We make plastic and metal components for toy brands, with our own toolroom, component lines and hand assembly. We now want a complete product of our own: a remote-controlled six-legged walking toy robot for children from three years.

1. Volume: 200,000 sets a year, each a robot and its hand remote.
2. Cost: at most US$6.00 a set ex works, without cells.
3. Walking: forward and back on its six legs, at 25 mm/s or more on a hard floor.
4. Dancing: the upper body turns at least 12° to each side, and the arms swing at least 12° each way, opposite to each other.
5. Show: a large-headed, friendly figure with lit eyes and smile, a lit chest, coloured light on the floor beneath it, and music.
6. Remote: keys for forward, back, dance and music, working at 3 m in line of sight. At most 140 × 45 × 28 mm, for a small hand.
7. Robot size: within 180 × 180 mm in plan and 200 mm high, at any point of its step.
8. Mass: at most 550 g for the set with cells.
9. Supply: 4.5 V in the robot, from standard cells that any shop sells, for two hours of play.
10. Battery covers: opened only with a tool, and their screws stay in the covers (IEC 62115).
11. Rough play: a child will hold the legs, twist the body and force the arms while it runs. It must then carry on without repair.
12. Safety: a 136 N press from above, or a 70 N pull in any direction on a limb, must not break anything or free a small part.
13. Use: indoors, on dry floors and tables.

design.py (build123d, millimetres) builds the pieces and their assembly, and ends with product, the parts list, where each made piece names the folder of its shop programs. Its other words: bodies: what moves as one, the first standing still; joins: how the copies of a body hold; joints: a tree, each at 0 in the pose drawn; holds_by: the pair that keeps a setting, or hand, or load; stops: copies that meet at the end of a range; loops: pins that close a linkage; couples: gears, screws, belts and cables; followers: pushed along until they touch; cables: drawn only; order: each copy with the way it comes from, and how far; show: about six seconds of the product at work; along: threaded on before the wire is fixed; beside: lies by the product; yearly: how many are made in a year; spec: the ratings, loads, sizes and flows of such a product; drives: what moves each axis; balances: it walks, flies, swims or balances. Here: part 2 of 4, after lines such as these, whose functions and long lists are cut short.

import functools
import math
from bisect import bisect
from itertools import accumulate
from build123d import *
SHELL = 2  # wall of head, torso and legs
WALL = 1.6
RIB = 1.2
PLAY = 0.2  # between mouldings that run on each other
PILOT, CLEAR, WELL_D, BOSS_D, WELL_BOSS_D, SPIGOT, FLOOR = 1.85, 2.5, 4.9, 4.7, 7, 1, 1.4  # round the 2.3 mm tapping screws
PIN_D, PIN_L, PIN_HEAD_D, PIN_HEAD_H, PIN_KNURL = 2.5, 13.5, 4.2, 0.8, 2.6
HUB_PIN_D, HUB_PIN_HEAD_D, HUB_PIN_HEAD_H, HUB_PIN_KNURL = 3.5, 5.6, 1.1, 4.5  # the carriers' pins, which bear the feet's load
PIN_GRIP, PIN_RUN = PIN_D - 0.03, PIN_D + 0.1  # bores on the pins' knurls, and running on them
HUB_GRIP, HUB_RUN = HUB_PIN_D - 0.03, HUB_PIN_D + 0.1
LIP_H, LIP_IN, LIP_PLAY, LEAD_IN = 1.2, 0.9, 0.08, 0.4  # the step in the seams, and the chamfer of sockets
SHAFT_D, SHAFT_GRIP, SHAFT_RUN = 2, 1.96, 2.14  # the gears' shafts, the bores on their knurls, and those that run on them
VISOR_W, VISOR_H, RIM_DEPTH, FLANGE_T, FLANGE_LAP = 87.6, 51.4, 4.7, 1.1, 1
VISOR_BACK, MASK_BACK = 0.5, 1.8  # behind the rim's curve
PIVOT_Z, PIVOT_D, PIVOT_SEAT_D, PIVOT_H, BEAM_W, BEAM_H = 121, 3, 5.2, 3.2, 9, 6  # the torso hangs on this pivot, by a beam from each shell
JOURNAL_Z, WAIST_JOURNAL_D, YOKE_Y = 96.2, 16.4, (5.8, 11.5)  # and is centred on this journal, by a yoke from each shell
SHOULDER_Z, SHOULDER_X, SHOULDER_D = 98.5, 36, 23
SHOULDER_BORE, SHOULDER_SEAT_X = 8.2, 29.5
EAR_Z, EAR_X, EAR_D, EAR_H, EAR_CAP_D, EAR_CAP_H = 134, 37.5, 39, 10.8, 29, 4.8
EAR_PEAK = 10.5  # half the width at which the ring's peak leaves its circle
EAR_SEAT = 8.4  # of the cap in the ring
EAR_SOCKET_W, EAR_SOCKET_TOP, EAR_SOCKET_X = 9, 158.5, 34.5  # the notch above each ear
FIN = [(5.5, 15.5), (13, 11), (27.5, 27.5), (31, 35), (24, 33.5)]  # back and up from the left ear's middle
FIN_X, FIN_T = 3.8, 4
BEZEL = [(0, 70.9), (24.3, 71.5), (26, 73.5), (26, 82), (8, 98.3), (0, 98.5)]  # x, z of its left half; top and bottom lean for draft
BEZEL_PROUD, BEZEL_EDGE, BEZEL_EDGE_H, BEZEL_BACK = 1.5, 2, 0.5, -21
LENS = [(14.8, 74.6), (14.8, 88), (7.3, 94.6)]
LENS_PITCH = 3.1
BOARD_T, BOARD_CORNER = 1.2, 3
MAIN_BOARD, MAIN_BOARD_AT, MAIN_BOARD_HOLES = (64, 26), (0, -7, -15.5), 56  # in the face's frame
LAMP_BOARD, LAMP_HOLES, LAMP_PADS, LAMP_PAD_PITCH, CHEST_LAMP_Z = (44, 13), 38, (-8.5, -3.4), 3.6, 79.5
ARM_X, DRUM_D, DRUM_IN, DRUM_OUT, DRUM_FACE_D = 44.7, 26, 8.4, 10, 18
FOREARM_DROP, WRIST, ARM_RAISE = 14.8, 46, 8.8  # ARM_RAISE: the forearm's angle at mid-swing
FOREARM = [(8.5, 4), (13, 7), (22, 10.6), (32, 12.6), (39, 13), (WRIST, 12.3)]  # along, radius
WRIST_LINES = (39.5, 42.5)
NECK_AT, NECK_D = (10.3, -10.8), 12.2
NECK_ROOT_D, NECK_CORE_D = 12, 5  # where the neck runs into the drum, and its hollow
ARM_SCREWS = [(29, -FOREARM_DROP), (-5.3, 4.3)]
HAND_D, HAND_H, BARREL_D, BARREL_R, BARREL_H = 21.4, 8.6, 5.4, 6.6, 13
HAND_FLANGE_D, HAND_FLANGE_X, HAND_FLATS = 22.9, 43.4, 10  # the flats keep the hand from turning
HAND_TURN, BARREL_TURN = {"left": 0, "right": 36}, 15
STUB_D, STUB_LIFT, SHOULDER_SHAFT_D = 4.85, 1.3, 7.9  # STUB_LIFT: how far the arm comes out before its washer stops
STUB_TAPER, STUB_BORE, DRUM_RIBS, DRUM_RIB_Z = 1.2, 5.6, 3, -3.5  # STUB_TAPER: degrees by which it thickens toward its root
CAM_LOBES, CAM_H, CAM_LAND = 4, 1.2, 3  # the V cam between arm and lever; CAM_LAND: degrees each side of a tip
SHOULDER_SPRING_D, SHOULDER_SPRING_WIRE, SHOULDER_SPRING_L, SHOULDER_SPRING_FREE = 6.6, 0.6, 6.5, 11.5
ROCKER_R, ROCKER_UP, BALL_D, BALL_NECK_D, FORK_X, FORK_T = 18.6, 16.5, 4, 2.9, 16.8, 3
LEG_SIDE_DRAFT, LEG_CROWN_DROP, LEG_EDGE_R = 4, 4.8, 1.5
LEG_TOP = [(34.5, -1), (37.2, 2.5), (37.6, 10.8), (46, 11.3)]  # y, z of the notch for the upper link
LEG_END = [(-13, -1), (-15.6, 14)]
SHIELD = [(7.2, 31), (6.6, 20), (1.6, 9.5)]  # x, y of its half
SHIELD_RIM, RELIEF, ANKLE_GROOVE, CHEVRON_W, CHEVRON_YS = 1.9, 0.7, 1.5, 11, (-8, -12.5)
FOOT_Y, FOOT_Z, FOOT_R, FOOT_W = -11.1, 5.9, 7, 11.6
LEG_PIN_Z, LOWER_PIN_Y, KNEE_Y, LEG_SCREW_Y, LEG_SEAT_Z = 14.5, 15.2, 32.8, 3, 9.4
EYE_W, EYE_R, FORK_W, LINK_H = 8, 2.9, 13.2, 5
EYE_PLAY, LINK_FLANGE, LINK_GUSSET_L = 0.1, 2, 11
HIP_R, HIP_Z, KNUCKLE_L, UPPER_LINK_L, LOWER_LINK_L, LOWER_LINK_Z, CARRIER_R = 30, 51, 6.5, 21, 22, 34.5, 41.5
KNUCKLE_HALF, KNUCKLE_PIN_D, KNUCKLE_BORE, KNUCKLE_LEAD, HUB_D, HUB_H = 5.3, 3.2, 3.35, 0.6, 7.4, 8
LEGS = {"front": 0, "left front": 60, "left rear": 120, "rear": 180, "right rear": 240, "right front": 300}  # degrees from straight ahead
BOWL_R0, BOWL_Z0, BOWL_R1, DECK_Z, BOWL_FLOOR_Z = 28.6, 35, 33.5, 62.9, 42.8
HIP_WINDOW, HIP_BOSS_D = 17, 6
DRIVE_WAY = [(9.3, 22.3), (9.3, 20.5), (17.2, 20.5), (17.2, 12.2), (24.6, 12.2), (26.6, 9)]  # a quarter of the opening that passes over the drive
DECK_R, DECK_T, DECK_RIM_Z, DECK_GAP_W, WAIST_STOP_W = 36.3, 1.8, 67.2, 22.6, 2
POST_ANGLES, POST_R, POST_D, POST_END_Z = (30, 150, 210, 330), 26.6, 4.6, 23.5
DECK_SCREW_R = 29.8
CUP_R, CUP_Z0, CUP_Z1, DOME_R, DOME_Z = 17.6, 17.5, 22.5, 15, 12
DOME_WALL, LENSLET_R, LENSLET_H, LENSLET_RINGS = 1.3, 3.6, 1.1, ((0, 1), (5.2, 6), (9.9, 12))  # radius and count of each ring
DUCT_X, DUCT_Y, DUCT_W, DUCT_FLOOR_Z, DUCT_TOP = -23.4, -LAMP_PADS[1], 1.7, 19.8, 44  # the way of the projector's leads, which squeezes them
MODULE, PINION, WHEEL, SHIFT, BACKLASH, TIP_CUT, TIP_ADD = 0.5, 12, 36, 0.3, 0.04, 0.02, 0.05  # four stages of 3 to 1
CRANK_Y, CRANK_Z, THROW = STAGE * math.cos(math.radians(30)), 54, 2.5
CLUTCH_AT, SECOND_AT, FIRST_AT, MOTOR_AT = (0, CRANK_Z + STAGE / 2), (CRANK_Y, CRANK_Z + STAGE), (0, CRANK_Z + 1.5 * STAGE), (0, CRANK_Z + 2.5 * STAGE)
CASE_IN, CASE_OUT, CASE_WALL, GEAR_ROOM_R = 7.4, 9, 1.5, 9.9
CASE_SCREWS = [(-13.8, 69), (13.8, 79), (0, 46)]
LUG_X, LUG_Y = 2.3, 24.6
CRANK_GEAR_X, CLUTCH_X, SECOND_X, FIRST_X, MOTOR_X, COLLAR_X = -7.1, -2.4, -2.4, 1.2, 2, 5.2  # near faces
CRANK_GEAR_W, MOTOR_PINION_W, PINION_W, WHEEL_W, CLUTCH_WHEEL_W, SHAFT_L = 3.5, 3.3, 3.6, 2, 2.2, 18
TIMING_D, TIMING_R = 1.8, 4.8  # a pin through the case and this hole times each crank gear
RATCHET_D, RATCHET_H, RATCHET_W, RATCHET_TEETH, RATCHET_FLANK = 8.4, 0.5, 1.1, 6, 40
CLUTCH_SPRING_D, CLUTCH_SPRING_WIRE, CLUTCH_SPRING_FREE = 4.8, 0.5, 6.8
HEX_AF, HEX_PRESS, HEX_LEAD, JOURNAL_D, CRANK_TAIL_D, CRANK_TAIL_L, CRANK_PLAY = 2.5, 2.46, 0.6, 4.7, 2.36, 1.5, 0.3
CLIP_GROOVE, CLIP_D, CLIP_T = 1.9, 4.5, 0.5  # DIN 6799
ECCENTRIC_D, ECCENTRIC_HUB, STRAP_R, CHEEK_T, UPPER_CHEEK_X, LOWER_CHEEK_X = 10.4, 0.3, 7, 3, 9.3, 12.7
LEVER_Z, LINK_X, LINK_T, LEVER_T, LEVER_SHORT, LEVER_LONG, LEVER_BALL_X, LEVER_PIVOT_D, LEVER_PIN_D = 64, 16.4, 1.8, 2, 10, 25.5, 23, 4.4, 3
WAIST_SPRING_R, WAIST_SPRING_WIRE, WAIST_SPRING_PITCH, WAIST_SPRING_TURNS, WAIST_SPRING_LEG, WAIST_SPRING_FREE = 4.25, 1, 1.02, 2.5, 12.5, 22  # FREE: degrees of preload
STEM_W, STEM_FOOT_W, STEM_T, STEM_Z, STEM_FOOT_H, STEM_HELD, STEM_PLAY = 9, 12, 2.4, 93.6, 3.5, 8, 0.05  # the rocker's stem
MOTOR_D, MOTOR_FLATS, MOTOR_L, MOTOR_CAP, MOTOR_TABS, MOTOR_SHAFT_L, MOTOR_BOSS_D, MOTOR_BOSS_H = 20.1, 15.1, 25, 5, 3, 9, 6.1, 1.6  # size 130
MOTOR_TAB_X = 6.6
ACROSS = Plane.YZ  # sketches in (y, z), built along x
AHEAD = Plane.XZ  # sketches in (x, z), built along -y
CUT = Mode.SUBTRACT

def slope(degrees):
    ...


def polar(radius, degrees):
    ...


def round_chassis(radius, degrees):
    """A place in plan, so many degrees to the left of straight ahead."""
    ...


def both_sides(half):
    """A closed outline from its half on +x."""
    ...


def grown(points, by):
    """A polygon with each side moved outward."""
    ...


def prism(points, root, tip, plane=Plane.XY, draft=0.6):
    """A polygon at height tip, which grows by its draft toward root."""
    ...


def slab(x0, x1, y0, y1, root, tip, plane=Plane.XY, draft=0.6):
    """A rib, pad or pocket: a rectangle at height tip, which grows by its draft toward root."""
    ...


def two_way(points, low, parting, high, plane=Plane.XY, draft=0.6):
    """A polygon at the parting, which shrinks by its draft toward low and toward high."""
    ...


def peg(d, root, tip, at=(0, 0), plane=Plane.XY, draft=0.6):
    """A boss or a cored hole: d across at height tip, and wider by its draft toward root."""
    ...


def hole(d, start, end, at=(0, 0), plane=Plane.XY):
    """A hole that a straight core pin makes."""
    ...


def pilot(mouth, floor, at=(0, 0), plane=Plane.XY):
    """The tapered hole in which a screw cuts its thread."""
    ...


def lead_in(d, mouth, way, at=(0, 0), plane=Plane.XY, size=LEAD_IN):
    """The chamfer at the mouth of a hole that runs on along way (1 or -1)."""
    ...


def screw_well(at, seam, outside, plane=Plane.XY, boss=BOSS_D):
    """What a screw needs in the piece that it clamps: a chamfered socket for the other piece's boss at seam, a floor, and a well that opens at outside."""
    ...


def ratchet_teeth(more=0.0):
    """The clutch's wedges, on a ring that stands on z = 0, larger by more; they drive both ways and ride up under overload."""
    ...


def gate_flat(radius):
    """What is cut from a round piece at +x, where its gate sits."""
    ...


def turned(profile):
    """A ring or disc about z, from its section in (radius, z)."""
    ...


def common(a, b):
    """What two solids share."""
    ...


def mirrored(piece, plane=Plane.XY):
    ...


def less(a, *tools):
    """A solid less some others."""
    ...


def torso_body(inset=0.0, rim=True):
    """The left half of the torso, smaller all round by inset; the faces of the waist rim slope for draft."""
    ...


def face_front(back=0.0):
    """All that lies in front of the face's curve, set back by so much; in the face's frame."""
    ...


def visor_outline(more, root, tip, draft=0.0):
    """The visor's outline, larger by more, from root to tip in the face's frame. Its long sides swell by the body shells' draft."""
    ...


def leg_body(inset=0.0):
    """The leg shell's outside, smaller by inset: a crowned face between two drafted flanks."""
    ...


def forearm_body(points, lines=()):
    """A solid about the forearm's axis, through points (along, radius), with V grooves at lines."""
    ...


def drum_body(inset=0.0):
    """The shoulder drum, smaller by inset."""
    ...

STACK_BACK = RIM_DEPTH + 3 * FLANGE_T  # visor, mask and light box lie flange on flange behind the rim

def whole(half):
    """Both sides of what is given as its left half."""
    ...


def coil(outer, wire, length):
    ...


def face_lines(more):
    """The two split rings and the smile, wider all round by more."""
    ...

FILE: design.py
def make_light_box():
    """A translucent plate whose ribs carry the lamps' light into the mask's windows, with the main board's posts behind"""
    front = FLANGE_T - STACK_BACK
    _, board_y, board_z = MAIN_BOARD_AT
    posts = [(way * MAIN_BOARD_HOLES / 2, board_y) for way in (1, -1)]
    with BuildPart() as box:
        with BuildSketch(Plane.XY.offset(front)):
            add(face_lines(-0.1))
        extrude(amount=6, taper=1)
        add(face_front(MASK_BACK + 0.2), mode=CUT)
        add(Pos(0, -0.45, 0) * visor_outline(FLANGE_LAP - 0.3, -STACK_BACK, front))
        add([peg(BOSS_D, -STACK_BACK, board_z, at) for at in posts])
        add([pilot(board_z, -STACK_BACK, at) for at in posts], mode=CUT)
    return box.part


def ear_ring(fin):
    """z runs outward from the seat, y up. The ring rises to a peak, under which a key lies in the notch of the shell."""
    r, seat = EAR_D / 2, EAR_SEAT
    section = [(r - 0.1, 0), (r, FIN_X), (r - 0.15, EAR_H - 2.2), (r - 0.8, EAR_H - 0.7), (r - 2.2, EAR_H), (EAR_CAP_D / 2 + 0.1, EAR_H), (EAR_CAP_D / 2 + 0.1, seat),
               (EAR_CAP_D / 2 - 2, seat), (EAR_CAP_D / 2 - 2, seat - RIB), (EAR_CAP_D / 2 + 1.3, seat - RIB), (EAR_CAP_D / 2 + 1.4, EAR_H - WALL), (r - 2.3, EAR_H - WALL), (r - WALL - 0.1, EAR_H - 3), (r - WALL, 0)]
    key = [(-EAR_SOCKET_W / 2 + 0.1, r - 1.3), (EAR_SOCKET_W / 2 - 0.1, r - 1.3), (EAR_SOCKET_W / 2 - 0.1, r + 1.1), (-EAR_SOCKET_W / 2 + 0.1, r + 1.1)]
    foot = math.sqrt((r - 0.3) ** 2 - EAR_PEAK ** 2)
    peak = both_sides([(EAR_PEAK, foot - 3), (EAR_PEAK, foot), (EAR_SOCKET_W / 2 - 0.1, r + 1.5)])
    with BuildPart() as ring:
        add(turned(section))
        add([prism(key, FIN_X, 0, draft=1), less(prism(grown(peak, -0.35), FIN_X, EAR_H - 1.2, draft=3.8), hole(EAR_D - 2.6, 0, EAR_H))])
        if fin:
            with BuildPart():
                add(prism(grown(FIN, -0.2), FIN_X, FIN_X + FIN_T, draft=4))
                add(hole(EAR_D - 2, 0, EAR_H), mode=CUT)
    return ring.part


def make_ear_ring_left():
    return ear_ring(fin=True)


def make_ear_ring_right():
    return ear_ring(fin=False)


def ear_dome(inset):
    r, seat = EAR_CAP_D / 2 - inset, EAR_SEAT
    with BuildPart() as dome:
        with BuildSketch(Plane.XZ):
            with BuildLine():
                top, edge = (0, EAR_H + EAR_CAP_H - inset), (r, EAR_H - inset / 2)
                Polyline(top, (0, seat), (r, seat), edge)
                TangentArc(top, edge, tangent=(1, 0))
            make_face()
        revolve(axis=Axis.Z)
    return dome.part


def make_ear_cap():
    """The blue dome with its slanting groove; its screw, from inside the head, clamps the ring."""
    with BuildPart() as cap:
        add(ear_dome(0))
        with BuildPart(mode=CUT):
            with BuildSketch(Plane.XY.offset(EAR_H)):
                with Locations((0, -6.3)):
                    SlotOverall(17, 2.6)
            extrude(amount=6)
            add(ear_dome(0.6), mode=CUT)
        add(ear_dome(WALL + 0.1), mode=CUT)
        add(peg(POST_D, EAR_H + EAR_CAP_H - 1, 0))
        add([pilot(0, 9), gate_flat(EAR_CAP_D / 2 + 0.1)], mode=CUT)
    return cap.part


def chest_layer(inset, outline, more, back=BEZEL_BACK, draft=0.6):
    """What the torso, smaller by inset, has within an outline on the chest; the outline is larger by more at the skin."""
    return common(whole(torso_body(inset, False)), prism(grown(both_sides(outline), more - 0.1), -back, 40, AHEAD, draft))


def lens_window():
    return prism(grown(both_sides(LENS), 0.1), 24, 40, AHEAD, 0)


def make_chest_bezel():
    """A frame with a raised edge. Its flange lies behind the shells' wall, and it carries the lens and the lamp board."""
    posts = [(way * LAMP_HOLES / 2, CHEST_LAMP_Z) for way in (1, -1)]
    with BuildPart() as bezel:
        add([chest_layer(-BEZEL_PROUD, BEZEL, -0.1), chest_layer(SHELL + 0.1, BEZEL, 0.9)])
        add(less(prism(grown(both_sides(BEZEL), -BEZEL_EDGE), 22, 45, AHEAD, 0), whole(torso_body(BEZEL_EDGE_H - BEZEL_PROUD, False))), mode=CUT)
        add(less(chest_layer(0.4, BEZEL, -1.5, BEZEL_BACK + 1), *(peg(BOSS_D, 40, -BEZEL_BACK, at, AHEAD) for at in posts)), mode=CUT)
        add(lens_window(), mode=CUT)
        add([pilot(-BEZEL_BACK, 27.2, at, AHEAD) for at in posts], mode=CUT)
    return bezel.part


def chest_skin_y(x, z, proud):
    """Where the chest's skin lies, so much proud of the torso."""
    return min(point.Y for point, _ in torso_body(-proud, False).solid().find_intersection_points(Axis((abs(x) + 0.01, 0, z), (0, -1, 0))))


def make_chest_lens():
    """Its face is a field of small pyramids; the lamp board presses its skirt against the bezel."""
    (half, z0), (_, z1), (top_half, z2) = LENS
    spots = [(i * LENS_PITCH, z0 + 2.1 + j * LENS_PITCH) for i in range(-4, 5) for j in range(6)]
    spots = [(x, z) for x, z in spots if (abs(x) + 1.4 - top_half) * (z2 - z1) + (z + 1.4 - z2) * (half - top_half) < 2]
    with BuildPart() as lens:
        add([chest_layer(-0.8, LENS, -0.1), chest_layer(0.45, LENS, 0.7)])
        for x, z in spots:
            y = chest_skin_y(x, z, 0.8)
            add(slab(x - 0.15, x + 0.15, z - 0.15, z + 0.15, -y - 0.7, -y + 0.7, AHEAD, 42))
        add(chest_layer(0.55, LENS, -1.3, BEZEL_BACK + 1), mode=CUT)
    return lens.part


def board(width, y0, y1, holes):
    """A bare circuit board with its screw holes."""
    with BuildPart() as laminate:
        with BuildSketch():
            with Locations((0, (y0 + y1) / 2)):
                RectangleRounded(width, y1 - y0, BOARD_CORNER)
            with Locations(*holes):
                Circle(CLEAR / 2, mode=CUT)
        extrude(amount=BOARD_T)
    return laminate.part


def make_main_board():
    width, height = MAIN_BOARD
    return board(width, -height / 2, height / 2, [(way * MAIN_BOARD_HOLES / 2, 0) for way in (1, -1)])


def make_lamp_board():
    width, height = LAMP_BOARD
    return board(width, -height / 2, height / 2, [(way * LAMP_HOLES / 2, 0) for way in (1, -1)])


# ================================================================ arms
HAND_FLANGE_END = HAND_FLANGE_X + RIB
DRUM_X, STUB_END_X = ARM_X - DRUM_IN, FORK_X - STUB_LIFT


def hand_flange(more, z0, z1):
    return prism([polar(HAND_FLANGE_D / 2 + more, 360 * k / HAND_FLATS) for k in range(HAND_FLATS)], z0, z1, draft=0)


def arm_half(side, bosses):
    """The outer (side 1) or inner (side -1) half of the right arm: drum, neck and forearm, with the groove for the hand's flange."""
    wrist = ACROSS.shift_origin((0, -FOREARM_DROP, 0))
    inside = [(x + WALL * (k == 0), r - WALL) for k, (x, r) in enumerate(FOREARM[:-1])]
    neck = Pos(*NECK_AT) * Rot(0, 90, 0)
    inward = Plane((*NECK_AT, 0), x_dir=Vector(NECK_AT).cross(Vector(0, 0, 1)), z_dir=-Vector(NECK_AT))
    with BuildPart() as room:
        add([drum_body(WALL), forearm_body([*inside, (HAND_FLANGE_X - 2.2, inside[-1][1] - 0.1)]), hole(NECK_CORE_D, -2, 5, plane=inward)])
        add(bosses, mode=CUT)
    with BuildPart() as half:
        add([drum_body(), forearm_body(FOREARM, WRIST_LINES), neck * Solid.make_sphere(NECK_D / 2), hole(NECK_ROOT_D, 0, 3.6, plane=inward)])
        add(room.part, mode=CUT)
        groove = [(0, HAND_FLANGE_X - 4), (HAND_D / 2 - 1, HAND_FLANGE_X - 4), (HAND_D / 2 - 1, HAND_FLANGE_X - 0.25), (HAND_FLANGE_D / 2 + PLAY, HAND_FLANGE_X - 0.15), (HAND_FLANGE_D / 2 + PLAY, HAND_FLANGE_END),
                  (HAND_D / 2 + 0.08, HAND_FLANGE_END + 0.05), (HAND_D / 2 + 0.08, WRIST + 2), (0, WRIST + 2)]
        add(wrist * common(turned(groove), hand_flange(0.1, 0, WRIST + 3)), mode=CUT)
        split(bisect_by=Plane.XY, keep=Keep.TOP if side > 0 else Keep.BOTTOM)
    return half.part


def make_arm_outer_right():
    with BuildPart() as half:
        add(arm_half(1, [peg(BOSS_D, 14, -SPIGOT, at) for at in ARM_SCREWS]))
        add([peg(BOSS_D, 1, -SPIGOT, at) for at in ARM_SCREWS])
        add([pilot(-SPIGOT, DRUM_OUT - WALL, at) for at in ARM_SCREWS], mode=CUT)
    return half.part


def cam_lobes(more=0.0):
    """The lobes of a V cam, which hang under z = 0 and reach further out by more. There are only narrow flats between them, so a forced arm slides back to its place."""
    half, r0, r1 = 180 / CAM_LOBES - CAM_LAND, 1.6, SHOULDER_SHAFT_D / 2 + 0.5
    flank = [(CAM_LAND + (half - CAM_LAND) * k / 3, CAM_H * (1 - k / 3)) for k in range(4)]
    ribs = [Wire.make_polygon([(*polar(r, degrees), z) for r, z in ((r0, 0.4), (r1, 0.4), (r1, -high), (r0, -high))]) for degrees, high in [(-a, h) for a, h in flank[::-1]] + flank]
    lobe = common(Solid.make_loft(ribs, ruled=True), hole(SHOULDER_SHAFT_D - 0.1 + 2 * more, -CAM_H - 1, 1))
    return [Rot(0, 0, 360 * k / CAM_LOBES) * lobe for k in range(CAM_LOBES)]


def make_arm_inner_right():
    """Has the screw wells, and the tapered stub that goes through the shoulder lever, with the cam's lobes at its root and ribs behind it"""
    tip = STUB_END_X - ARM_X
    ribs = [Rot(0, 0, 360 * k / DRUM_RIBS) * slab(-RIB / 2, RIB / 2, -DRUM_D / 2, 0, -DRUM_IN, DRUM_RIB_Z) for k in range(DRUM_RIBS)]
    with BuildPart() as half:
        add(arm_half(-1, [peg(BOSS_D, -DRUM_IN, DRUM_RIB_Z + 0.5), *ribs, *(peg(WELL_BOSS_D + 0.2, -14, 0, at) for at in ARM_SCREWS)]))
        add(peg(STUB_D, 0.5 - DRUM_IN, tip, draft=STUB_TAPER))
        add([Rot(0, 0, -ARM_RAISE) * Pos(0, 0, -DRUM_IN) * lobe for lobe in cam_lobes()])
        add([pilot(tip, tip + 10), peg(1.8, DRUM_RIB_Z + 1.5, tip + 11.2, draft=0.55), *(cut for at in ARM_SCREWS for cut in screw_well(at, 0, -14))], mode=CUT)
    return half.part


def make_arm_outer_left():
    return mirrored(make_arm_outer_right())


def make_arm_inner_left():
    return mirrored(make_arm_inner_right())


def palm(inset):
    """The hand's dome, smaller by inset; z runs forward from the wrist."""
    r, back = HAND_D / 2 - inset, HAND_FLANGE_X - WRIST - inset
    with BuildPart() as dome:
        with BuildSketch(Plane.XZ):
            with BuildLine():
                Polyline((0, HAND_H - inset), (0, back), (r, back), (r - 0.05, 0.5))
                Spline((r - 0.05, 0.5), (r * 0.72, (HAND_H - inset) * 0.72), (0, HAND_H - inset), tangents=((-0.05, 1), (-1, 0)))
            make_face()
        revolve(axis=Axis.Z)
    return dome.part


def make_hand():
    """A clear dome with four hollow barrels, on a flange."""
    barrels = [polar(BARREL_R, BARREL_TURN + 90 * k) for k in range(4)]
    with BuildPart() as hand:
        add([palm(0), hand_flange(0, HAND_FLANGE_X - WRIST, HAND_FLANGE_END - WRIST), *(peg(BARREL_D, 3, BARREL_H, at) for at in barrels)])
        fillet(hand.edges().group_by(Axis.Z)[-1], 0.4)
        add([palm(1.3), gate_flat(HAND_FLANGE_D / 2), *(peg(BARREL_D - 2.5, 0, BARREL_H - 2.4, at) for at in barrels), *(peg(BARREL_D - 2.5, BARREL_H + 1, BARREL_H - 1, at, draft=3) for at in barrels)], mode=CUT)
    return hand.part


def fork_flare():
    half = BALL_D / 2 + 0.1
    return prism([(-half - 0.8, FORK_X), (half + 0.8, FORK_X), (half - 0.1, FORK_X + 0.7), (0.1 - half, FORK_X + 0.7)], 2 - ROCKER_UP, -ROCKER_UP - 5, AHEAD, 0)


def make_shoulder_lever():
    """A hollow shaft with a flared fork for the rocker's ball. The spring in its well draws the arm's cam into its notches, which give when the arm is forced.

    z runs outward from the robot's middle, y up the fork"""
    near, tube, gap, floor = FORK_X, SHOULDER_BORE + 1.2, BALL_D + 0.2, STUB_END_X + SHOULDER_SPRING_L
    with BuildPart() as lever:
        with BuildSketch(Plane.XY.offset(near)):
            Circle(tube / 2 + 0.15)
            RectangleRounded(gap + 4.4, ROCKER_UP + 3.6, 1, align=(Align.CENTER, Align.MIN))
            with Locations((0, ROCKER_UP + 3)):
                SlotOverall(13, gap, rotation=90, mode=CUT)
        extrude(amount=FORK_T)
        add([peg(tube, near + 1, SHOULDER_SEAT_X - 0.1), peg(SHOULDER_SHAFT_D, SHOULDER_SEAT_X - 1, DRUM_X - 0.1, draft=0.55)])
        add([fork_flare(), *(Pos(0, 0, DRUM_X - 0.02) * lobe for lobe in cam_lobes(0.3))], mode=CUT)
        add([peg(SHOULDER_SPRING_D + 0.3, near - 1, floor), peg(STUB_BORE, DRUM_X + 1, floor, draft=0.55)], mode=CUT)
    return lever.part


def make_shoulder_spring():
    return coil(SHOULDER_SPRING_D, SHOULDER_SPRING_WIRE, SHOULDER_SPRING_L)


def ball_end(length):
    """A ball at the origin, on a neck that comes along -z."""
    with BuildPart() as end:
        Sphere(BALL_D / 2)
        Cylinder(BALL_NECK_D / 2, length, align=(Align.CENTER, Align.CENTER, Align.MAX))
    return end.part


def make_rocker():
    """A T that stands fast on the gearbox and carries the torso on its pivot; as the torso turns round it, its balls swing the arms opposite ways"""
    top, reach, seat, pin = SHOULDER_Z + ROCKER_UP, ROCKER_R - 4.2, PIVOT_SEAT_D / 2, PIVOT_D / 2
    half = [(STEM_FOOT_W / 2, STEM_Z), (STEM_FOOT_W / 2, STEM_Z + STEM_FOOT_H), (STEM_W / 2, STEM_Z + STEM_FOOT_H), (STEM_W / 2, top - 8), (reach, top - 2), (reach, top + 2)]
    with BuildPart() as rocker:
        with BuildSketch(AHEAD):
            Polygon(*both_sides(half), align=None)
        extrude(amount=STEM_T / 2, both=True)
        add([slab(-reach, reach, top - 2, top + 2, 0, way * (STEM_T / 2 + 0.6), AHEAD, 0) for way in (1, -1)])
        add([Pos(way * ROCKER_R, 0, top) * Rot(0, 90 * way, 0) * ball_end(5) for way in (1, -1)])
        add([slab(-0.9, 0.9, STEM_Z + STEM_HELD + 0.2, top + 1, 0, way * 3, AHEAD) for way in (1, -1)])
        add(turned([(0, top), (1.6, top), (1.6, PIVOT_Z - 2.4), (seat, PIVOT_Z - 1.4), (seat, PIVOT_Z), (pin, PIVOT_Z), (pin, PIVOT_Z + PIVOT_H - LEAD_IN), (pin - LEAD_IN, PIVOT_Z + PIVOT_H), (0, PIVOT_Z + PIVOT_H)]))
    return rocker.part


# ================================================================ legs
CHEEK_IN, CHEEK_OUT = EYE_W / 2 + EYE_PLAY, FORK_W / 2
PIN_SECTION, HUB_PIN_SECTION = ([(0, -PIN_L), (d / 2 - 0.2, -PIN_L), (d / 2, 0.3 - PIN_L), (d / 2, 0), (head / 2, 0), (head / 2, high - 0.3), (head / 2 - 0.3, high), (0, high)]
                                for d, head, high in ((PIN_D, PIN_HEAD_D, PIN_HEAD_H), (HUB_PIN_D, HUB_PIN_HEAD_D, HUB_PIN_HEAD_H)))
CROSSBAR = KNEE_Y - 7, KNEE_Y - 4  # between the cheeks of the inner leg


def pin_bores(at):
    """Through a fork: the pin slips through the cheek on +x, and its knurled tip is pressed into the other."""
    return [hole(PIN_RUN, 0, CHEEK_OUT + 1, at, ACROSS), hole(PIN_GRIP, -CHEEK_OUT - 1, 0, at, ACROSS)]


def make_pin():
    """A headed pin with a knurled tip; the shank points to -z"""
    return turned(PIN_SECTION)


def make_carrier_pin():
    """Stands in a carrier, and bears a foot's load through the lower link"""
    return turned(HUB_PIN_SECTION)


def make_knuckle():
    """Swings on its two upright pins, and carries the upper link on its barrel; -y points away from the chassis."""
    plate = [(1.8, -KNUCKLE_HALF), (1.8, KNUCKLE_HALF), (-2.2, KNUCKLE_HALF), (-KNUCKLE_L, EYE_R - 0.3), (-KNUCKLE_L, 0.3 - EYE_R), (-2.2, -KNUCKLE_HALF)]
    with BuildPart() as knuckle:
        Cylinder(KNUCKLE_PIN_D / 2, 2 * KNUCKLE_HALF + 6)
        chamfer(knuckle.edges().filter_by(GeomType.CIRCLE), KNUCKLE_LEAD)
        with BuildSketch(ACROSS):
            Polygon(*plate, align=None)
        extrude(amount=1.8, both=True)
        add([peg(2 * EYE_R - 0.1, 0, way * EYE_W / 2, (-KNUCKLE_L, 0), ACROSS) for way in (1, -1)])
        add(hole(PIN_RUN, -EYE_W, EYE_W, (-KNUCKLE_L, 0), ACROSS), mode=CUT)
    return knuckle.part


def link_body(plan, eyes):
    """A bar along -y with round eyes, drafted both ways from its middle."""
    with BuildPart() as link:
        with BuildSketch(ACROSS):
            Rectangle(-eyes[-1], LINK_H, align=(Align.MAX, Align.CENTER))
            with Locations(*((y, 0) for y in eyes)):
                Circle(EYE_R)
        extrude(amount=FORK_W, both=True)
        add(two_way(both_sides(plan), -EYE_R - 1, 0, EYE_R + 1), mode=Mode.INTERSECT)
    return link.part


def make_upper_link():
    """A fork at the knuckle and an eye at the knee, hollow underneath."""
    end, bridge = -UPPER_LINK_L, -EYE_R - 0.5
    with BuildPart() as link:
        add(link_body([(CHEEK_OUT, 4), (CHEEK_OUT, bridge - 1.8), (EYE_W / 2, bridge - 5.6), (EYE_W / 2, end - 4)], (0, end)))
        add([slab(-CHEEK_IN, CHEEK_IN, bridge, 5, way * 4, 0) for way in (1, -1)], mode=CUT)
        pocket = [(CHEEK_OUT - 2.4, bridge - WALL), (EYE_W / 2 - WALL, bridge - 5), (EYE_W / 2 - WALL, end + EYE_R + 0.3)]
        add(prism(both_sides(pocket), -4, LINK_H / 2 - WALL), mode=CUT)
        add([*pin_bores((0, 0)), hole(PIN_RUN, -EYE_W, EYE_W, (end, 0), ACROSS)], mode=CUT)
    return link.part


def make_lower_link():
    """An upright hub on the carrier's pin, and an eye in the leg; H in section, with flanges that rise toward the hub."""
    end, top = -LOWER_LINK_L, HUB_H - LINK_H / 2
    plan = [(HUB_D / 2 - 0.3, 0), (EYE_W / 2, -9), (EYE_W / 2, end - 4)]
    gusset = prism([(0, 0), (0, top - 0.2), (-2, top - 0.2), (-LINK_GUSSET_L, LINK_H / 2 - 0.1), (-LINK_GUSSET_L, 0)], -EYE_W, EYE_W, ACROSS, 0)
    with BuildPart() as link:
        add(link_body(plan, (end,)))
        add(common(gusset, prism(grown(both_sides(plan), -0.15), 0, top)))
        add([peg(HUB_D - 2 * abs(tip) * slope(0.6), 0, tip) for tip in (-LINK_H / 2, top)])
        pocket = [(HUB_D / 2 - LINK_FLANGE, -HUB_D / 2 - 0.2), (EYE_W / 2 - LINK_FLANGE - 0.1, -9), (EYE_W / 2 - LINK_FLANGE - 0.1, end + EYE_R + 0.3)]
        add([prism(both_sides(pocket), way * HUB_H, way * WALL / 2) for way in (1, -1)], mode=CUT)
        add([hole(HUB_RUN, -HUB_H, HUB_H), hole(PIN_RUN, -EYE_W, EYE_W, (end, 0), ACROSS)], mode=CUT)
    return link.part


def inner_leg_hollows():
    """The pocket over the foot, and the lane between the cheeks in which the links swing."""
    back = FOOT_Z - FOOT_R + 1.3
    pocket = [(FOOT_W / 2 - WALL, FOOT_Y - 2.6), (FOOT_W / 2 - WALL, FOOT_Y + 3), (CHEEK_OUT - WALL, 0), (CHEEK_OUT - WALL, LEG_SCREW_Y + 5)]
    with BuildPart() as hollows:
        add(prism(both_sides(pocket), 20, back + WALL))
        add(peg(WELL_BOSS_D + 0.2, 0, LEG_SEAT_Z, (0, LEG_SCREW_Y)), mode=CUT)
        add(slab(-CHEEK_IN + 0.08, CHEEK_IN - 0.08, LEG_SCREW_Y + 5 + WALL, KNEE_Y + EYE_R + 0.5, 20, -1))
        add(slab(-CHEEK_OUT, CHEEK_OUT, *CROSSBAR, FOOT_Z - 1.3, FOOT_Z + 1.3, draft=0), mode=CUT)
    return hollows.part


def make_inner_leg():
    """The black leg under the shell: a round foot, and two cheeks for the pins."""
    back, front = FOOT_Z - FOOT_R + 1.3, LEG_PIN_Z + EYE_R
    side = [(FOOT_Y, back), (KNEE_Y - 7, back), (KNEE_Y - 3, back + 2.6), (KNEE_Y + 1.7, back + 3), (KNEE_Y + EYE_R + 0.15, FOOT_Z), (KNEE_Y + EYE_R, LEG_PIN_Z), (KNEE_Y, LEG_PIN_Z), (KNEE_Y, front),
            (LOWER_PIN_Y - 2, front), (LEG_SCREW_Y, FOOT_Z + FOOT_R), (FOOT_Y, FOOT_Z + FOOT_R)]
    plan = [(FOOT_W / 2, FOOT_Y - FOOT_R - 1), (FOOT_W / 2, FOOT_Y + 3), (CHEEK_OUT + 0.08, 0), (CHEEK_OUT + 0.08, KNEE_Y + 5)]
    with BuildPart() as leg:
        with BuildSketch(ACROSS):
            Polygon(*side, align=None)
            with Locations((FOOT_Y, FOOT_Z)):
                Circle(FOOT_R)
            with Locations((KNEE_Y, LEG_PIN_Z)):
                Circle(EYE_R)
        extrude(amount=FORK_W, both=True)
        add(two_way(both_sides(plan), -2, FOOT_Z, 20), mode=Mode.INTERSECT)
        under_shell = prism([*((y - 0.1, z) for y, z in LEG_END), (0, LEG_END[-1][1]), (0, FOOT_Z)], -FORK_W, FORK_W, ACROSS, 0)
        add([inner_leg_hollows(), less(common(under_shell, slab(-9, 9, -20, 1, FOOT_Z, 15, draft=0)), leg_body(SHELL + 0.1))], mode=CUT)
        add([*screw_well((0, LEG_SCREW_Y), LEG_SEAT_Z, -1), *pin_bores((KNEE_Y, LEG_PIN_Z)), *pin_bores((LOWER_PIN_Y, LEG_PIN_Z))], mode=CUT)
    return leg.part


def leg_trims():
    """What is cut from the leg's body at the knee and at the foot."""
    return [prism([*LEG_TOP, (LEG_TOP[-1][0], -1)], -15, 15, ACROSS, 0), prism([*LEG_END, (-30, LEG_END[-1][1]), (-30, -1)], -15, 15, ACROSS, 0)]


def make_leg_shell():
    """The blue shin, with the raised rim of its shield, the ankle groove and two chevrons."""
    shield = both_sides(SHIELD)
    chevrons = [[(0, y - 2.4), (CHEVRON_W / 2 - k, y + 1.4 - k * 0.7), (CHEVRON_W / 2 - k, y + 2.6 - k * 0.7), (0, y - 1.2), (k - CHEVRON_W / 2, y + 2.6 - k * 0.7), (k - CHEVRON_W / 2, y + 1.4 - k * 0.7)]
                for k, y in enumerate(CHEVRON_YS)]
    with BuildPart() as relief:
        add(less(prism(shield, 15, 25), prism(grown(shield, -SHIELD_RIM), 27, 14)))
        add([prism(points, 11, 20) for points in chevrons])
        add(leg_body(-RELIEF), mode=Mode.INTERSECT)
    with BuildPart() as shell:
        add(less(leg_body(), *leg_trims()))
        fillet([edge for edge in shell.edges() if edge.length > 45 and (edge @ 0.5).Z > 10], LEG_EDGE_R)
        add(relief.part)
        add(less(slab(-15, 15, 0.15 - ANKLE_GROOVE / 2, ANKLE_GROOVE / 2 - 0.15, 28, -1), leg_body(RELIEF)), mode=CUT)
        rib = slab(0.1 - CHEEK_IN, CHEEK_IN - 0.1, LOWER_PIN_Y + 8, LOWER_PIN_Y + 8 + RIB, 26, LEG_PIN_Z + 0.5)
        add(less(leg_body(SHELL), peg(BOSS_D, 24, LEG_SEAT_Z - SPIGOT, (0, LEG_SCREW_Y)), rib), mode=CUT)
        add(pilot(LEG_SEAT_Z - SPIGOT, LEG_SEAT_Z + 9, (0, LEG_SCREW_Y)), mode=CUT)
    return shell.part


# ================================================================ chassis and projector
HIPS = [round_chassis(HIP_R, degrees) for degrees in LEGS.values()]
POSTS = [round_chassis(POST_R, degrees) for degrees in POST_ANGLES]
DECK_SCREWS = [round_chassis(DECK_SCREW_R, degrees) for degrees in POST_ANGLES]
LUGS = [(x, y) for x in (LUG_X, -LUG_X) for y in (LUG_Y, -LUG_Y)]
SILL_Z, LINTEL_Z = HIP_Z - KNUCKLE_HALF - PLAY, HIP_Z + KNUCKLE_HALF + PLAY


def bowl_r(z):
    return BOWL_R0 + (BOWL_R1 - BOWL_R0) * (z - BOWL_Z0) / (DECK_Z - BOWL_Z0)


def round_the_hips(solid):
    """A solid that lies at the front leg, and its copies at the other five."""
    return [Rot(0, 0, degrees) * solid for degrees in LEGS.values()]


def drive_way(root, tip):
    return prism(both_sides(DRIVE_WAY + [(x, -y) for x, y in DRIVE_WAY[::-1]]), root, tip)


def hip_windows():
    return round_the_hips(slab(-HIP_WINDOW / 2, HIP_WINDOW / 2, -HIP_R - 8, 5 - HIP_R, DECK_Z + 1, SILL_Z))


def bowl_opening():
    """The drive's way through the bowl's floor, with a notch for the gearbox's lugs."""
    return drive_way(SILL_Z + 1, BOWL_FLOOR_Z - 1) + slab(-2 * LUG_X - 0.3, 2 * LUG_X + 0.3, -LUG_Y - 2.5, LUG_Y + 2.5, SILL_Z + 1, BOWL_FLOOR_Z - 1)

def make_bowl():
    """The black cone under the waist: a window and a bearing for each knuckle, a skirt between the legs, and four posts for the projector.

    A foot that is pressed lifts its carrier against the bearing's boss, which takes the load; the lower carrier's bosses reach down to it"""
    floor, skirt = BOWL_FLOOR_Z + WALL, BOWL_R0 - 1.4
    room = turned([(0, floor), (bowl_r(floor) - WALL, floor), (bowl_r(DECK_Z + 1) - WALL, DECK_Z + 1), (0, DECK_Z + 1)])
    with BuildPart() as bowl:
        add(turned([(0, BOWL_FLOOR_Z), (skirt - 0.1, BOWL_FLOOR_Z), (skirt, BOWL_Z0), (BOWL_R0, BOWL_Z0), (BOWL_R1, DECK_Z), (0, DECK_Z)]))
        add(less(room, *(peg(BOSS_D - 0.2, BOWL_FLOOR_Z, DECK_Z, at) for at in DECK_SCREWS)), mode=CUT)
        add(hip_windows(), mode=CUT)
        add(round_the_hips(slab(-HIP_WINDOW / 2 - 0.4, HIP_WINDOW / 2 + 0.4, -HIP_R - 5, 8 - HIP_R, BOWL_Z0 - 1, BOWL_FLOOR_Z, draft=3)), mode=CUT)
        add([hole(HIP_BOSS_D, BOWL_FLOOR_Z, SILL_Z, at) for at in HIPS] + [peg(POST_D, BOWL_FLOOR_Z + 0.5, POST_END_Z, at, draft=0.55) for at in POSTS])
        add([bowl_opening(), *(hole(KNUCKLE_BORE, BOWL_Z0, HIP_Z, at) for at in HIPS)], mode=CUT)
        add([less(peg(HIP_BOSS_D - 0.5, BOWL_FLOOR_Z, BOWL_Z0, at), peg(KNUCKLE_BORE + 0.15, BOWL_Z0, BOWL_FLOOR_Z, at)) for at in HIPS[1::2]])
        add([pilot(DECK_Z, DECK_Z - 9, at) for at in DECK_SCREWS] + [pilot(POST_END_Z, POST_END_Z + 10, at) for at in POSTS], mode=CUT)
    return bowl.part


def make_deck():
    """Closes the bowl and carries the gearbox. Its rim lies free in the groove of the waist, with a gap for each stop.

    A lintel over each window takes a knuckle's upper pin in a chamfered bore, and sloping cheeks centre the gearbox's lugs"""
    top, inner = DECK_Z + DECK_T, bowl_r(LINTEL_Z) - 1.3
    lintels = turned([(inner, LINTEL_Z), (bowl_r(LINTEL_Z), LINTEL_Z), (BOWL_R1, DECK_Z), (inner - 0.1, DECK_Z)])
    with BuildPart() as deck:
        add(turned([(0, DECK_Z), (DECK_R, DECK_Z), (DECK_R - 0.06, DECK_RIM_Z), (DECK_R - 1.3, DECK_RIM_Z), (DECK_R - 1.4, top), (0, top)]))
        add(slab(-DECK_R - 1, DECK_R + 1, -DECK_GAP_W / 2, DECK_GAP_W / 2, DECK_RIM_Z + 1, top), mode=CUT)
        add(round_the_hips(common(lintels, slab(-HIP_WINDOW / 2, HIP_WINDOW / 2, -HIP_R - 8, 0, DECK_Z, LINTEL_Z))))
        add([peg(HIP_BOSS_D - 0.3, DECK_Z, LINTEL_Z, at) for at in HIPS])
        for way in (1, -1):
            cheek = [(way * (2 * LUG_X + x), DECK_Z - z) for x, z in ((0.1, 0), (0.12, 0.8), (0.9, 2.2), (1.5, 2.2), (1.55, 0))]
            add([prism(cheek, end * (LUG_Y - 2), end * (LUG_Y + 1.5), AHEAD, 0) for end in (1, -1)])
        add([drive_way(top + 1, DECK_Z - 8), *(hole(CLEAR, DECK_Z - 0.1, top + 1, at) for at in DECK_SCREWS + LUGS)], mode=CUT)
        add([cut for at in HIPS for cut in (peg(KNUCKLE_BORE, top, LINTEL_Z, at, draft=0.55), lead_in(KNUCKLE_BORE, LINTEL_Z, 1, at, size=KNUCKLE_LEAD))], mode=CUT)
    return deck.part


def lead_groove(x0):
    """For the projector's two leads, from x0 toward the middle, under the lamp board."""
    return slab(x0, -DOME_R + 3, DUCT_Y - DUCT_W / 2, DUCT_Y + DUCT_W / 2, CUP_Z1 + 1, DUCT_FLOOR_Z)


def dome_key(more):
    """Keeps the dome's notch in line with the groove."""
    return slab(-1 - more, 1 + more, DOME_R - more, CUP_R - 0.8, CUP_Z0 + RIB - 0.1, CUP_Z0 + RIB + 1.1 + more)


def make_projector_cup():
    """A ring that holds the dome, on four arms; the lamp board lies across it. A groove under the board grips the leads, and a duct takes them up past the carriers."""
    lip, seam, back, side = CUP_Z0 + RIB, POST_END_Z + SPIGOT, DUCT_X - 2.1, DUCT_W / 2 + 1.55
    bosses = [(way * LAMP_HOLES / 2, 0) for way in (1, -1)]
    with BuildPart() as cup:
        add(peg(2 * CUP_R - 0.6, CUP_Z1, CUP_Z0, draft=3.4))
        fillet(cup.edges().group_by(Axis.Z)[0], 0.8)
        add([Rot(0, 0, degrees) * slab(-2.5, 2.5, -POST_R, 0, CUP_Z1, CUP_Z1 - WALL) for degrees in POST_ANGLES])
        add([piece for at in POSTS for piece in (hole(WELL_BOSS_D + 0.2, CUP_Z1, seam, at), hole(WELL_BOSS_D + 0.2, CUP_Z1 - 2.4, CUP_Z1, at))])
        add([peg(BOSS_D, CUP_Z1, CUP_Z0, at) for at in bosses])
        add([slab(back, -DOME_R, DUCT_Y - side, DUCT_Y + side, CUP_Z1, DUCT_FLOOR_Z - RIB), slab(back + 0.25, DUCT_X + 0.9, DUCT_Y - side + 0.25, DUCT_Y + side - 0.25, CUP_Z1, DUCT_TOP, draft=0.55)])
        add([lead_groove(DUCT_X - 0.5), slab(DUCT_X - 0.5, DUCT_X + 2, DUCT_Y - DUCT_W / 2, DUCT_Y + DUCT_W / 2, DUCT_TOP + 1, CUP_Z1, draft=0.55)], mode=CUT)
        add([less(peg(2 * DOME_R + 2.2, CUP_Z1 + 1, lip), dome_key(0)), peg(2 * DOME_R + PLAY, CUP_Z1, CUP_Z0), *(pilot(CUP_Z1, CUP_Z0, at) for at in bosses)], mode=CUT)
        add([cut for at in POSTS for cut in screw_well(at, seam, CUP_Z0, boss=POST_D)], mode=CUT)
    return cup.part


def facets(inset):
    """The dome, smaller by inset: facets between rings of twelve corners, each ring turned half a step against the last."""
    rise, count = CUP_Z0 - DOME_Z, 12
    ball = (DOME_R ** 2 + rise ** 2) / (2 * rise)
    rings = [[Vector(*polar(r, 360 * (k + j / 2) / count), DOME_Z + inset + ball - math.sqrt(ball ** 2 - r ** 2)) for k in range(count)]
             for j, r in enumerate(share * (DOME_R - 0.1 - inset) for share in (0.25, 0.52, 0.78, 1))]
    top = [Vector(point.X * 1.004, point.Y * 1.004, CUP_Z1 + inset) for point in rings[-1]]
    sides = [corners for a, b in zip(rings, rings[1:]) for k in range(count) for corners in ((a[k - 1], a[k], b[k - 1]), (a[k], b[k], b[k - 1]))]
    sides += [(rings[-1][k - 1], rings[-1][k], top[k], top[k - 1]) for k in range(count)]
    return Solid(Shell([Face(Wire.make_polygon(corners)) for corners in (rings[0], top, *sides)])).fix()


def lenslets():
    """Balls that stand out from the dome's inside; each throws a patch of each lamp on the floor."""
    rise = CUP_Z0 - DOME_Z
    ball = (DOME_R ** 2 + rise ** 2) / (2 * rise)
    centre, reach = Vector(0, 0, DOME_Z + DOME_WALL + ball), ball + LENSLET_R - LENSLET_H - 0.15
    ways = [Vector(*polar(r, 360 * (k + 0.25 * j) / count), -math.sqrt(ball ** 2 - r ** 2)).normalized() for j, (r, count) in enumerate(LENSLET_RINGS) for k in range(count)]
    return [Pos(centre + way * reach) * Rot(0, 90, 0) * Solid.make_sphere(LENSLET_R) for way in ways]


def make_projector_dome():
    """Facets outside and lenslets inside scatter the lamps' colours over the floor; the lamp board presses its collar into the cup."""
    with BuildPart() as dome:
        add([facets(0), peg(2 * DOME_R + 2, CUP_Z1, CUP_Z0 + RIB)])
        add([less(facets(DOME_WALL), *lenslets()), peg(2 * DOME_R - 1, CUP_Z1 + 1, CUP_Z0 + 2.5), gate_flat(DOME_R + 1), lead_groove(-CUP_R), dome_key(0.1)], mode=CUT)
    return dome.part


# ================================================================ gearbox and carriers
CRANKS = [(-CRANK_Y, CRANK_Z), (CRANK_Y, CRANK_Z)]
COMPOUND_W = PINION_W + WHEEL_W
STRAP_BORE, JOURNAL_BORE = ECCENTRIC_D + PLAY + 0.05, JOURNAL_D + 0.18
UPPER_PLATE_Z, LOWER_PLATE_Z = LOWER_LINK_Z + LINK_H / 2 + PLAY, LOWER_LINK_Z - LINK_H / 2 - PLAY  # the faces on which the lower links lie
CLUTCH_SPRING_L = COLLAR_X - CLUTCH_X - CLUTCH_WHEEL_W
LEVER_X, LEVER_END_X = LEVER_BALL_X - LEVER_T / 2, LEVER_BALL_X + LEVER_T / 2 + PLAY
WAIST_SPRING_X = (LINK_X + LINK_T + LEVER_X - WAIST_SPRING_TURNS * WAIST_SPRING_PITCH) / 2  # of its first leg
MOTOR_END_X = MOTOR_X - MOTOR_L - 0.1
WIRE_CLAMP_TOP = MOTOR_AT[1] - MOTOR_FLATS / 2 - RIB - 0.05
CRANK_END_X = CASE_OUT + 0.1 + 2 * (ECCENTRIC_HUB + CHEEK_T)
SHAFT_SECTION = [(0, -SHAFT_L / 2), (SHAFT_D / 2 - 0.2, -SHAFT_L / 2), (SHAFT_D / 2, 0.3 - SHAFT_L / 2), (SHAFT_D / 2, SHAFT_L / 2 - 0.3), (SHAFT_D / 2 - 0.2, SHAFT_L / 2), (0, SHAFT_L / 2)]
CLIP_X = -CRANK_END_X - CRANK_PLAY
CRANK_TIP_X = CLIP_X - CRANK_TAIL_L
CRANK_SECTION = [(0, CRANK_TIP_X), (CRANK_TAIL_D / 2 - 0.2, CRANK_TIP_X), (CRANK_TAIL_D / 2, CRANK_TIP_X + 0.3), (CRANK_TAIL_D / 2, CRANK_END_X), *((r, CRANK_END_X + z) for r, z in PIN_SECTION[4:])]
HEX_NOSE = [(0, 1 - CRANK_END_X - HEX_LEAD), (CRANK_TAIL_D / 2, 1 - CRANK_END_X - HEX_LEAD), (HEX_AF * 0.6, 1 - CRANK_END_X), (HEX_AF * 0.6, CRANK_END_X), (0, CRANK_END_X)]


def toothed(teeth, z0, z1):
    """A spur gear with 20 degree flanks. Wheels have a tooth toward +x and pinions a gap, so that they mesh at every 30 degrees."""
    shift, turn, cut = (SHIFT, 0.5, TIP_CUT) if teeth == PINION else (-SHIFT, 0, -TIP_ADD)
    pitch, pressure = MODULE * teeth / 2, math.radians(20)
    base, root, tip = pitch * math.cos(pressure), pitch - MODULE * (1.25 - shift), pitch + MODULE * (1 + shift) - cut

    def half(r):
        roll = math.acos(base / max(r, base))
        return math.degrees((math.pi / 2 + 2 * shift * math.tan(pressure) - BACKLASH / MODULE) / teeth + math.tan(pressure) - pressure - math.tan(roll) + roll)

    edges = []
    for k in range(teeth):
        mid, step = 360 * (k + turn) / teeth, 360 / teeth
        rising, falling = ([polar(r, mid + way * half(r)) for r in (root, base, (base + tip) / 2, tip)] for way in (-1, 1))
        edges += [Edge.make_line(*rising[:2]), Edge.make_three_point_arc(*rising[1:]), Edge.make_line(rising[-1], falling[-1]), Edge.make_three_point_arc(*falling[:0:-1]),
                  Edge.make_line(falling[1], falling[0]), Edge.make_line(falling[0], polar(root, mid + step - half(root)))]
    return Solid.extrude(Pos(0, 0, z0) * Face(Wire(edges)), (0, 0, z1 - z0))


def hexagon(across, z0, z1):
    return prism([polar(across / math.sqrt(3), 60 * k) for k in range(6)], z0, z1, draft=0)


def make_motor_pinion():
    return less(toothed(PINION, 0, MOTOR_PINION_W), hole(SHAFT_GRIP, -1, MOTOR_PINION_W + 1))


def make_compound_gear():
    with BuildPart() as gear:
        add([toothed(PINION, 0, PINION_W), toothed(WHEEL, PINION_W, COMPOUND_W)])
        add(hole(SHAFT_GRIP, -1, COMPOUND_W + 1), mode=CUT)
    return gear.part


def make_clutch_wheel():
    """Runs free on its shaft; the spring presses its notches onto the output pinion's wedges. Lifted over them, it keeps 0.9 from the compound gears."""
    with BuildPart() as gear:
        add([toothed(WHEEL, 0, CLUTCH_WHEEL_W), hole(CLUTCH_SPRING_D - 2 * CLUTCH_SPRING_WIRE - 0.05, CLUTCH_WHEEL_W, CLUTCH_WHEEL_W + 1.5)])
        add([hole(SHAFT_RUN, -1, CLUTCH_WHEEL_W + 2), *ratchet_teeth(0.03)], mode=CUT)
    return gear.part


def make_output_pinion():
    """z = 0 is the face of its ratchet."""
    with BuildPart() as gear:
        add([toothed(PINION, PLAY - CASE_IN - CLUTCH_X, -1), hole(RATCHET_D, -1, 0), *ratchet_teeth()])
        add(hole(SHAFT_GRIP, -CASE_IN, 1), mode=CUT)
    return gear.part


def make_clutch_collar():
    with BuildPart() as collar:
        add([hole(CLUTCH_SPRING_D, 0, CASE_IN - PLAY - COLLAR_X), hole(CLUTCH_SPRING_D - 2 * CLUTCH_SPRING_WIRE - 0.05, -1.5, 0)])
        add(hole(SHAFT_GRIP, -2, CASE_IN), mode=CUT)
    return collar.part


def make_clutch_spring():
    return coil(CLUTCH_SPRING_D, CLUTCH_SPRING_WIRE, CLUTCH_SPRING_L)


def make_crank_gear():
    """Its long hub is the crankshaft's journal in both halves of the case; z = 0 is the gearbox's middle. The timing hole lies at a corner of the hexagon."""
    face, end = CRANK_GEAR_X + CRANK_GEAR_W, CASE_OUT + 0.1
    with BuildPart() as gear:
        add(toothed(WHEEL, CRANK_GEAR_X, face))
        add(peg(13.6, face + 1, face - 1.7, draft=3), mode=CUT)
        add([peg(JOURNAL_D, CRANK_GEAR_X, way * end, draft=0.55) for way in (1, -1)])
        add([hexagon(HEX_PRESS, -end - 1, face), peg(2.95, end + 1, face, draft=0.55), peg(HEX_PRESS - 0.1, face, face - HEX_LEAD, draft=26), hole(TIMING_D, -end, 0, (TIMING_R, 0))], mode=CUT)
    return gear.part


def make_crankshaft():
    """A pointed hexagon with a head at one end and a groove for a clip at the other, between which the eccentrics lie."""
    end, groove = CRANK_END_X, CLIP_X - CLIP_T - 0.05
    with BuildPart() as shaft:
        add([common(hexagon(HEX_AF, 1 - end - HEX_LEAD, end), turned(HEX_NOSE)), turned(CRANK_SECTION)])
        add(less(hole(CLIP_D, groove, CLIP_X), hole(CLIP_GROOVE, groove, CLIP_X)), mode=CUT)
    return shaft.part


def make_gear_shaft():
    """Knurled where the compound gears sit."""
    return turned(SHAFT_SECTION)


def make_clutch_shaft():
    """Knurled under the output pinion and under the collar."""
    return turned(SHAFT_SECTION)


def make_eccentric():
    """The throw points to +x; the round hole takes the pin that turns it. With the carrier held at its throw, the chamfered bore meets the crankshaft in one position only."""
    with BuildPart() as disc:
        add([hole(JOURNAL_D, 0, ECCENTRIC_HUB), hole(ECCENTRIC_D, ECCENTRIC_HUB, ECCENTRIC_HUB + CHEEK_T, (THROW, 0))])
        add([hexagon(HEX_PRESS, -1, CHEEK_T + 1), hole(3, -1, CHEEK_T + 1, (THROW + 2.1, 0)), lead_in(HEX_PRESS, 0, 1), lead_in(HEX_PRESS, ECCENTRIC_HUB + CHEEK_T, -1)], mode=CUT)
    return disc.part


def gear_room(more, depth):
    """The room round the gears, larger by more at the seam and drafted toward x = depth."""
    side = CRANK_Y + GEAR_ROOM_R
    low, high = CRANK_Z - GEAR_ROOM_R, SECOND_AT[1] + GEAR_ROOM_R
    with BuildPart() as room:
        with BuildSketch(ACROSS):
            Polygon(*grown([(-side, low), (side, low), (side, high), (-3, high), (-side, CLUTCH_AT[1])], more), align=None)
            fillet(vertices(), GEAR_ROOM_R + more)
        extrude(amount=depth, taper=0.6)
        add(peg(2 * (GEAR_ROOM_R + more), 0, depth, FIRST_AT, ACROSS))
    return room.part


def motor_room(more, depth):
    """The outline of a size 130 motor, larger by more at x = depth and drafted toward the seam."""
    y, z = MOTOR_AT
    return common(peg(MOTOR_D + 2 * more, 0, depth, MOTOR_AT, ACROSS, 0.55), slab(y - 20, y + 20, z - MOTOR_FLATS / 2 - more, z + MOTOR_FLATS / 2 + more, 0, depth, ACROSS, 0.55))


def stem_slot():
    """Where the rocker's stem leaves the chimney."""
    return slab(-STEM_T / 2 - STEM_PLAY, STEM_T / 2 + STEM_PLAY, STEM_Z + STEM_FOOT_H - 1, STEM_Z + STEM_HELD + 1, -1, STEM_W / 2 + STEM_PLAY, ACROSS)


def terminal_window():
    """In the end of the motor's tube, as the left half would have it; its long sides pilot the motor's rear boss."""
    y, z = MOTOR_AT
    return slab(y - MOTOR_TAB_X - 1.4, y + MOTOR_TAB_X + 1.4, z - MOTOR_BOSS_D / 2, z + MOTOR_BOSS_D / 2, -MOTOR_END_X - 1, -MOTOR_END_X + WALL + 1, ACROSS)


def case_half(motor_depth, bosses, inside):
    """What both halves of the gearbox share, as the left one lies: walls, lugs, greased bearings, and the chimney that grips the rocker's stem and carries the waist's journal."""
    foot_top, stem_top, t = STEM_Z + STEM_FOOT_H, STEM_Z + STEM_HELD, STEM_T / 2
    with BuildPart() as half:
        add([gear_room(CASE_WALL, CASE_OUT), motor_room(RIB + 0.05, motor_depth + WALL), *(peg(WELL_BOSS_D, 0, CASE_OUT, at, ACROSS) for at in CASE_SCREWS)])
        add(slab(-t - CASE_WALL, t + CASE_WALL, STEM_Z - 1, stem_top, 0, STEM_FOOT_W / 2 + CASE_WALL, ACROSS))
        add(common(hole(WAIST_JOURNAL_D, JOURNAL_Z - 2, JOURNAL_Z + 2), slab(-WAIST_JOURNAL_D, WAIST_JOURNAL_D, JOURNAL_Z - 1.1, JOURNAL_Z + 1.1, 0, WAIST_JOURNAL_D / 2 + 1, ACROSS)))
        add([slab(way * (LUG_Y - 3.6), way * (LUG_Y + 2.2), DECK_Z - 5.4, DECK_Z - 0.05, 0, 2 * LUG_X, ACROSS) for way in (1, -1)])
        with BuildPart(mode=CUT):
            add([gear_room(0, CASE_IN), motor_room(0.05, motor_depth)])
            add([*(peg(WELL_BOSS_D, CASE_OUT, 0, at, ACROSS) for at in CASE_SCREWS), *(peg(4.5, CASE_OUT, x, at, ACROSS) for at, x in bosses), *inside], mode=CUT)
        add([slab(-t - STEM_PLAY, t + STEM_PLAY, STEM_Z, foot_top + 2 * STEM_PLAY, -1, STEM_FOOT_W / 2 + STEM_PLAY, ACROSS), stem_slot()], mode=CUT)
        add([hole(JOURNAL_BORE, 0, CASE_OUT + 1, at, ACROSS) for at in CRANKS] + [pilot(DECK_Z, DECK_Z - 6, at) for at in LUGS[:2]], mode=CUT)
    return half.part


def shaft_bores():
    return [peg(SHAFT_RUN, -2, CASE_OUT + 0.3, at, ACROSS, 0.55) for at in (CLUTCH_AT, SECOND_AT, FIRST_AT)]


def make_case_left():
    """Has the screw wells, the ribs on which the motor's face bears, two that press its can toward the gears, and the waist lever's post with its gusset."""
    y, z = MOTOR_AT
    flat = z + MOTOR_FLATS / 2
    stops = [slab(y + way * 5, y + way * 12, z, z + RIB, CASE_OUT, MOTOR_X + 0.05, ACROSS) for way in (1, -1)]
    grips = [prism([(0, flat + 0.5), (0, flat + 0.1), (0.4, flat - 0.02), (CASE_OUT, flat - 0.02), (CASE_OUT, flat + 0.5)], y + way * 3, y + way * 4.2, AHEAD, 0) for way in (1, -1)]
    pivot = (0, LEVER_Z)
    with BuildPart() as half:
        add(case_half(CASE_IN, [(FIRST_AT, FIRST_X + COMPOUND_W + PLAY), (SECOND_AT, SECOND_X + COMPOUND_W + PLAY)], stops + grips))
        add([peg(5.6, CASE_OUT, LINK_X - 0.1, pivot, ACROSS), peg(LEVER_PIVOT_D - 0.12, LINK_X - 1, LEVER_END_X, pivot, ACROSS, 0.55), peg(4.2, CASE_OUT, CASE_OUT + 1.4, CLUTCH_AT, ACROSS)])
        add(common(slab(-9, 9, LEVER_Z + 1.9, LEVER_Z + 1.9 + WALL, CASE_OUT, LINK_X - 0.3, ACROSS), prism([(CASE_OUT, -8), (LINK_X, -1.8), (LINK_X, 1.8), (CASE_OUT, 8)], LEVER_Z, LEVER_Z + 5, draft=0)))
        add([*shaft_bores(), hole(5, 0, CASE_OUT + 1, MOTOR_AT, ACROSS), pilot(LEVER_END_X, LINK_X, pivot, ACROSS), peg(2.4, CASE_IN - 1, LINK_X - RIB, pivot, ACROSS, 0.55)], mode=CUT)
        add([cut for at in CASE_SCREWS for cut in screw_well(at, 0, CASE_OUT + 1, ACROSS)], mode=CUT)
    return half.part
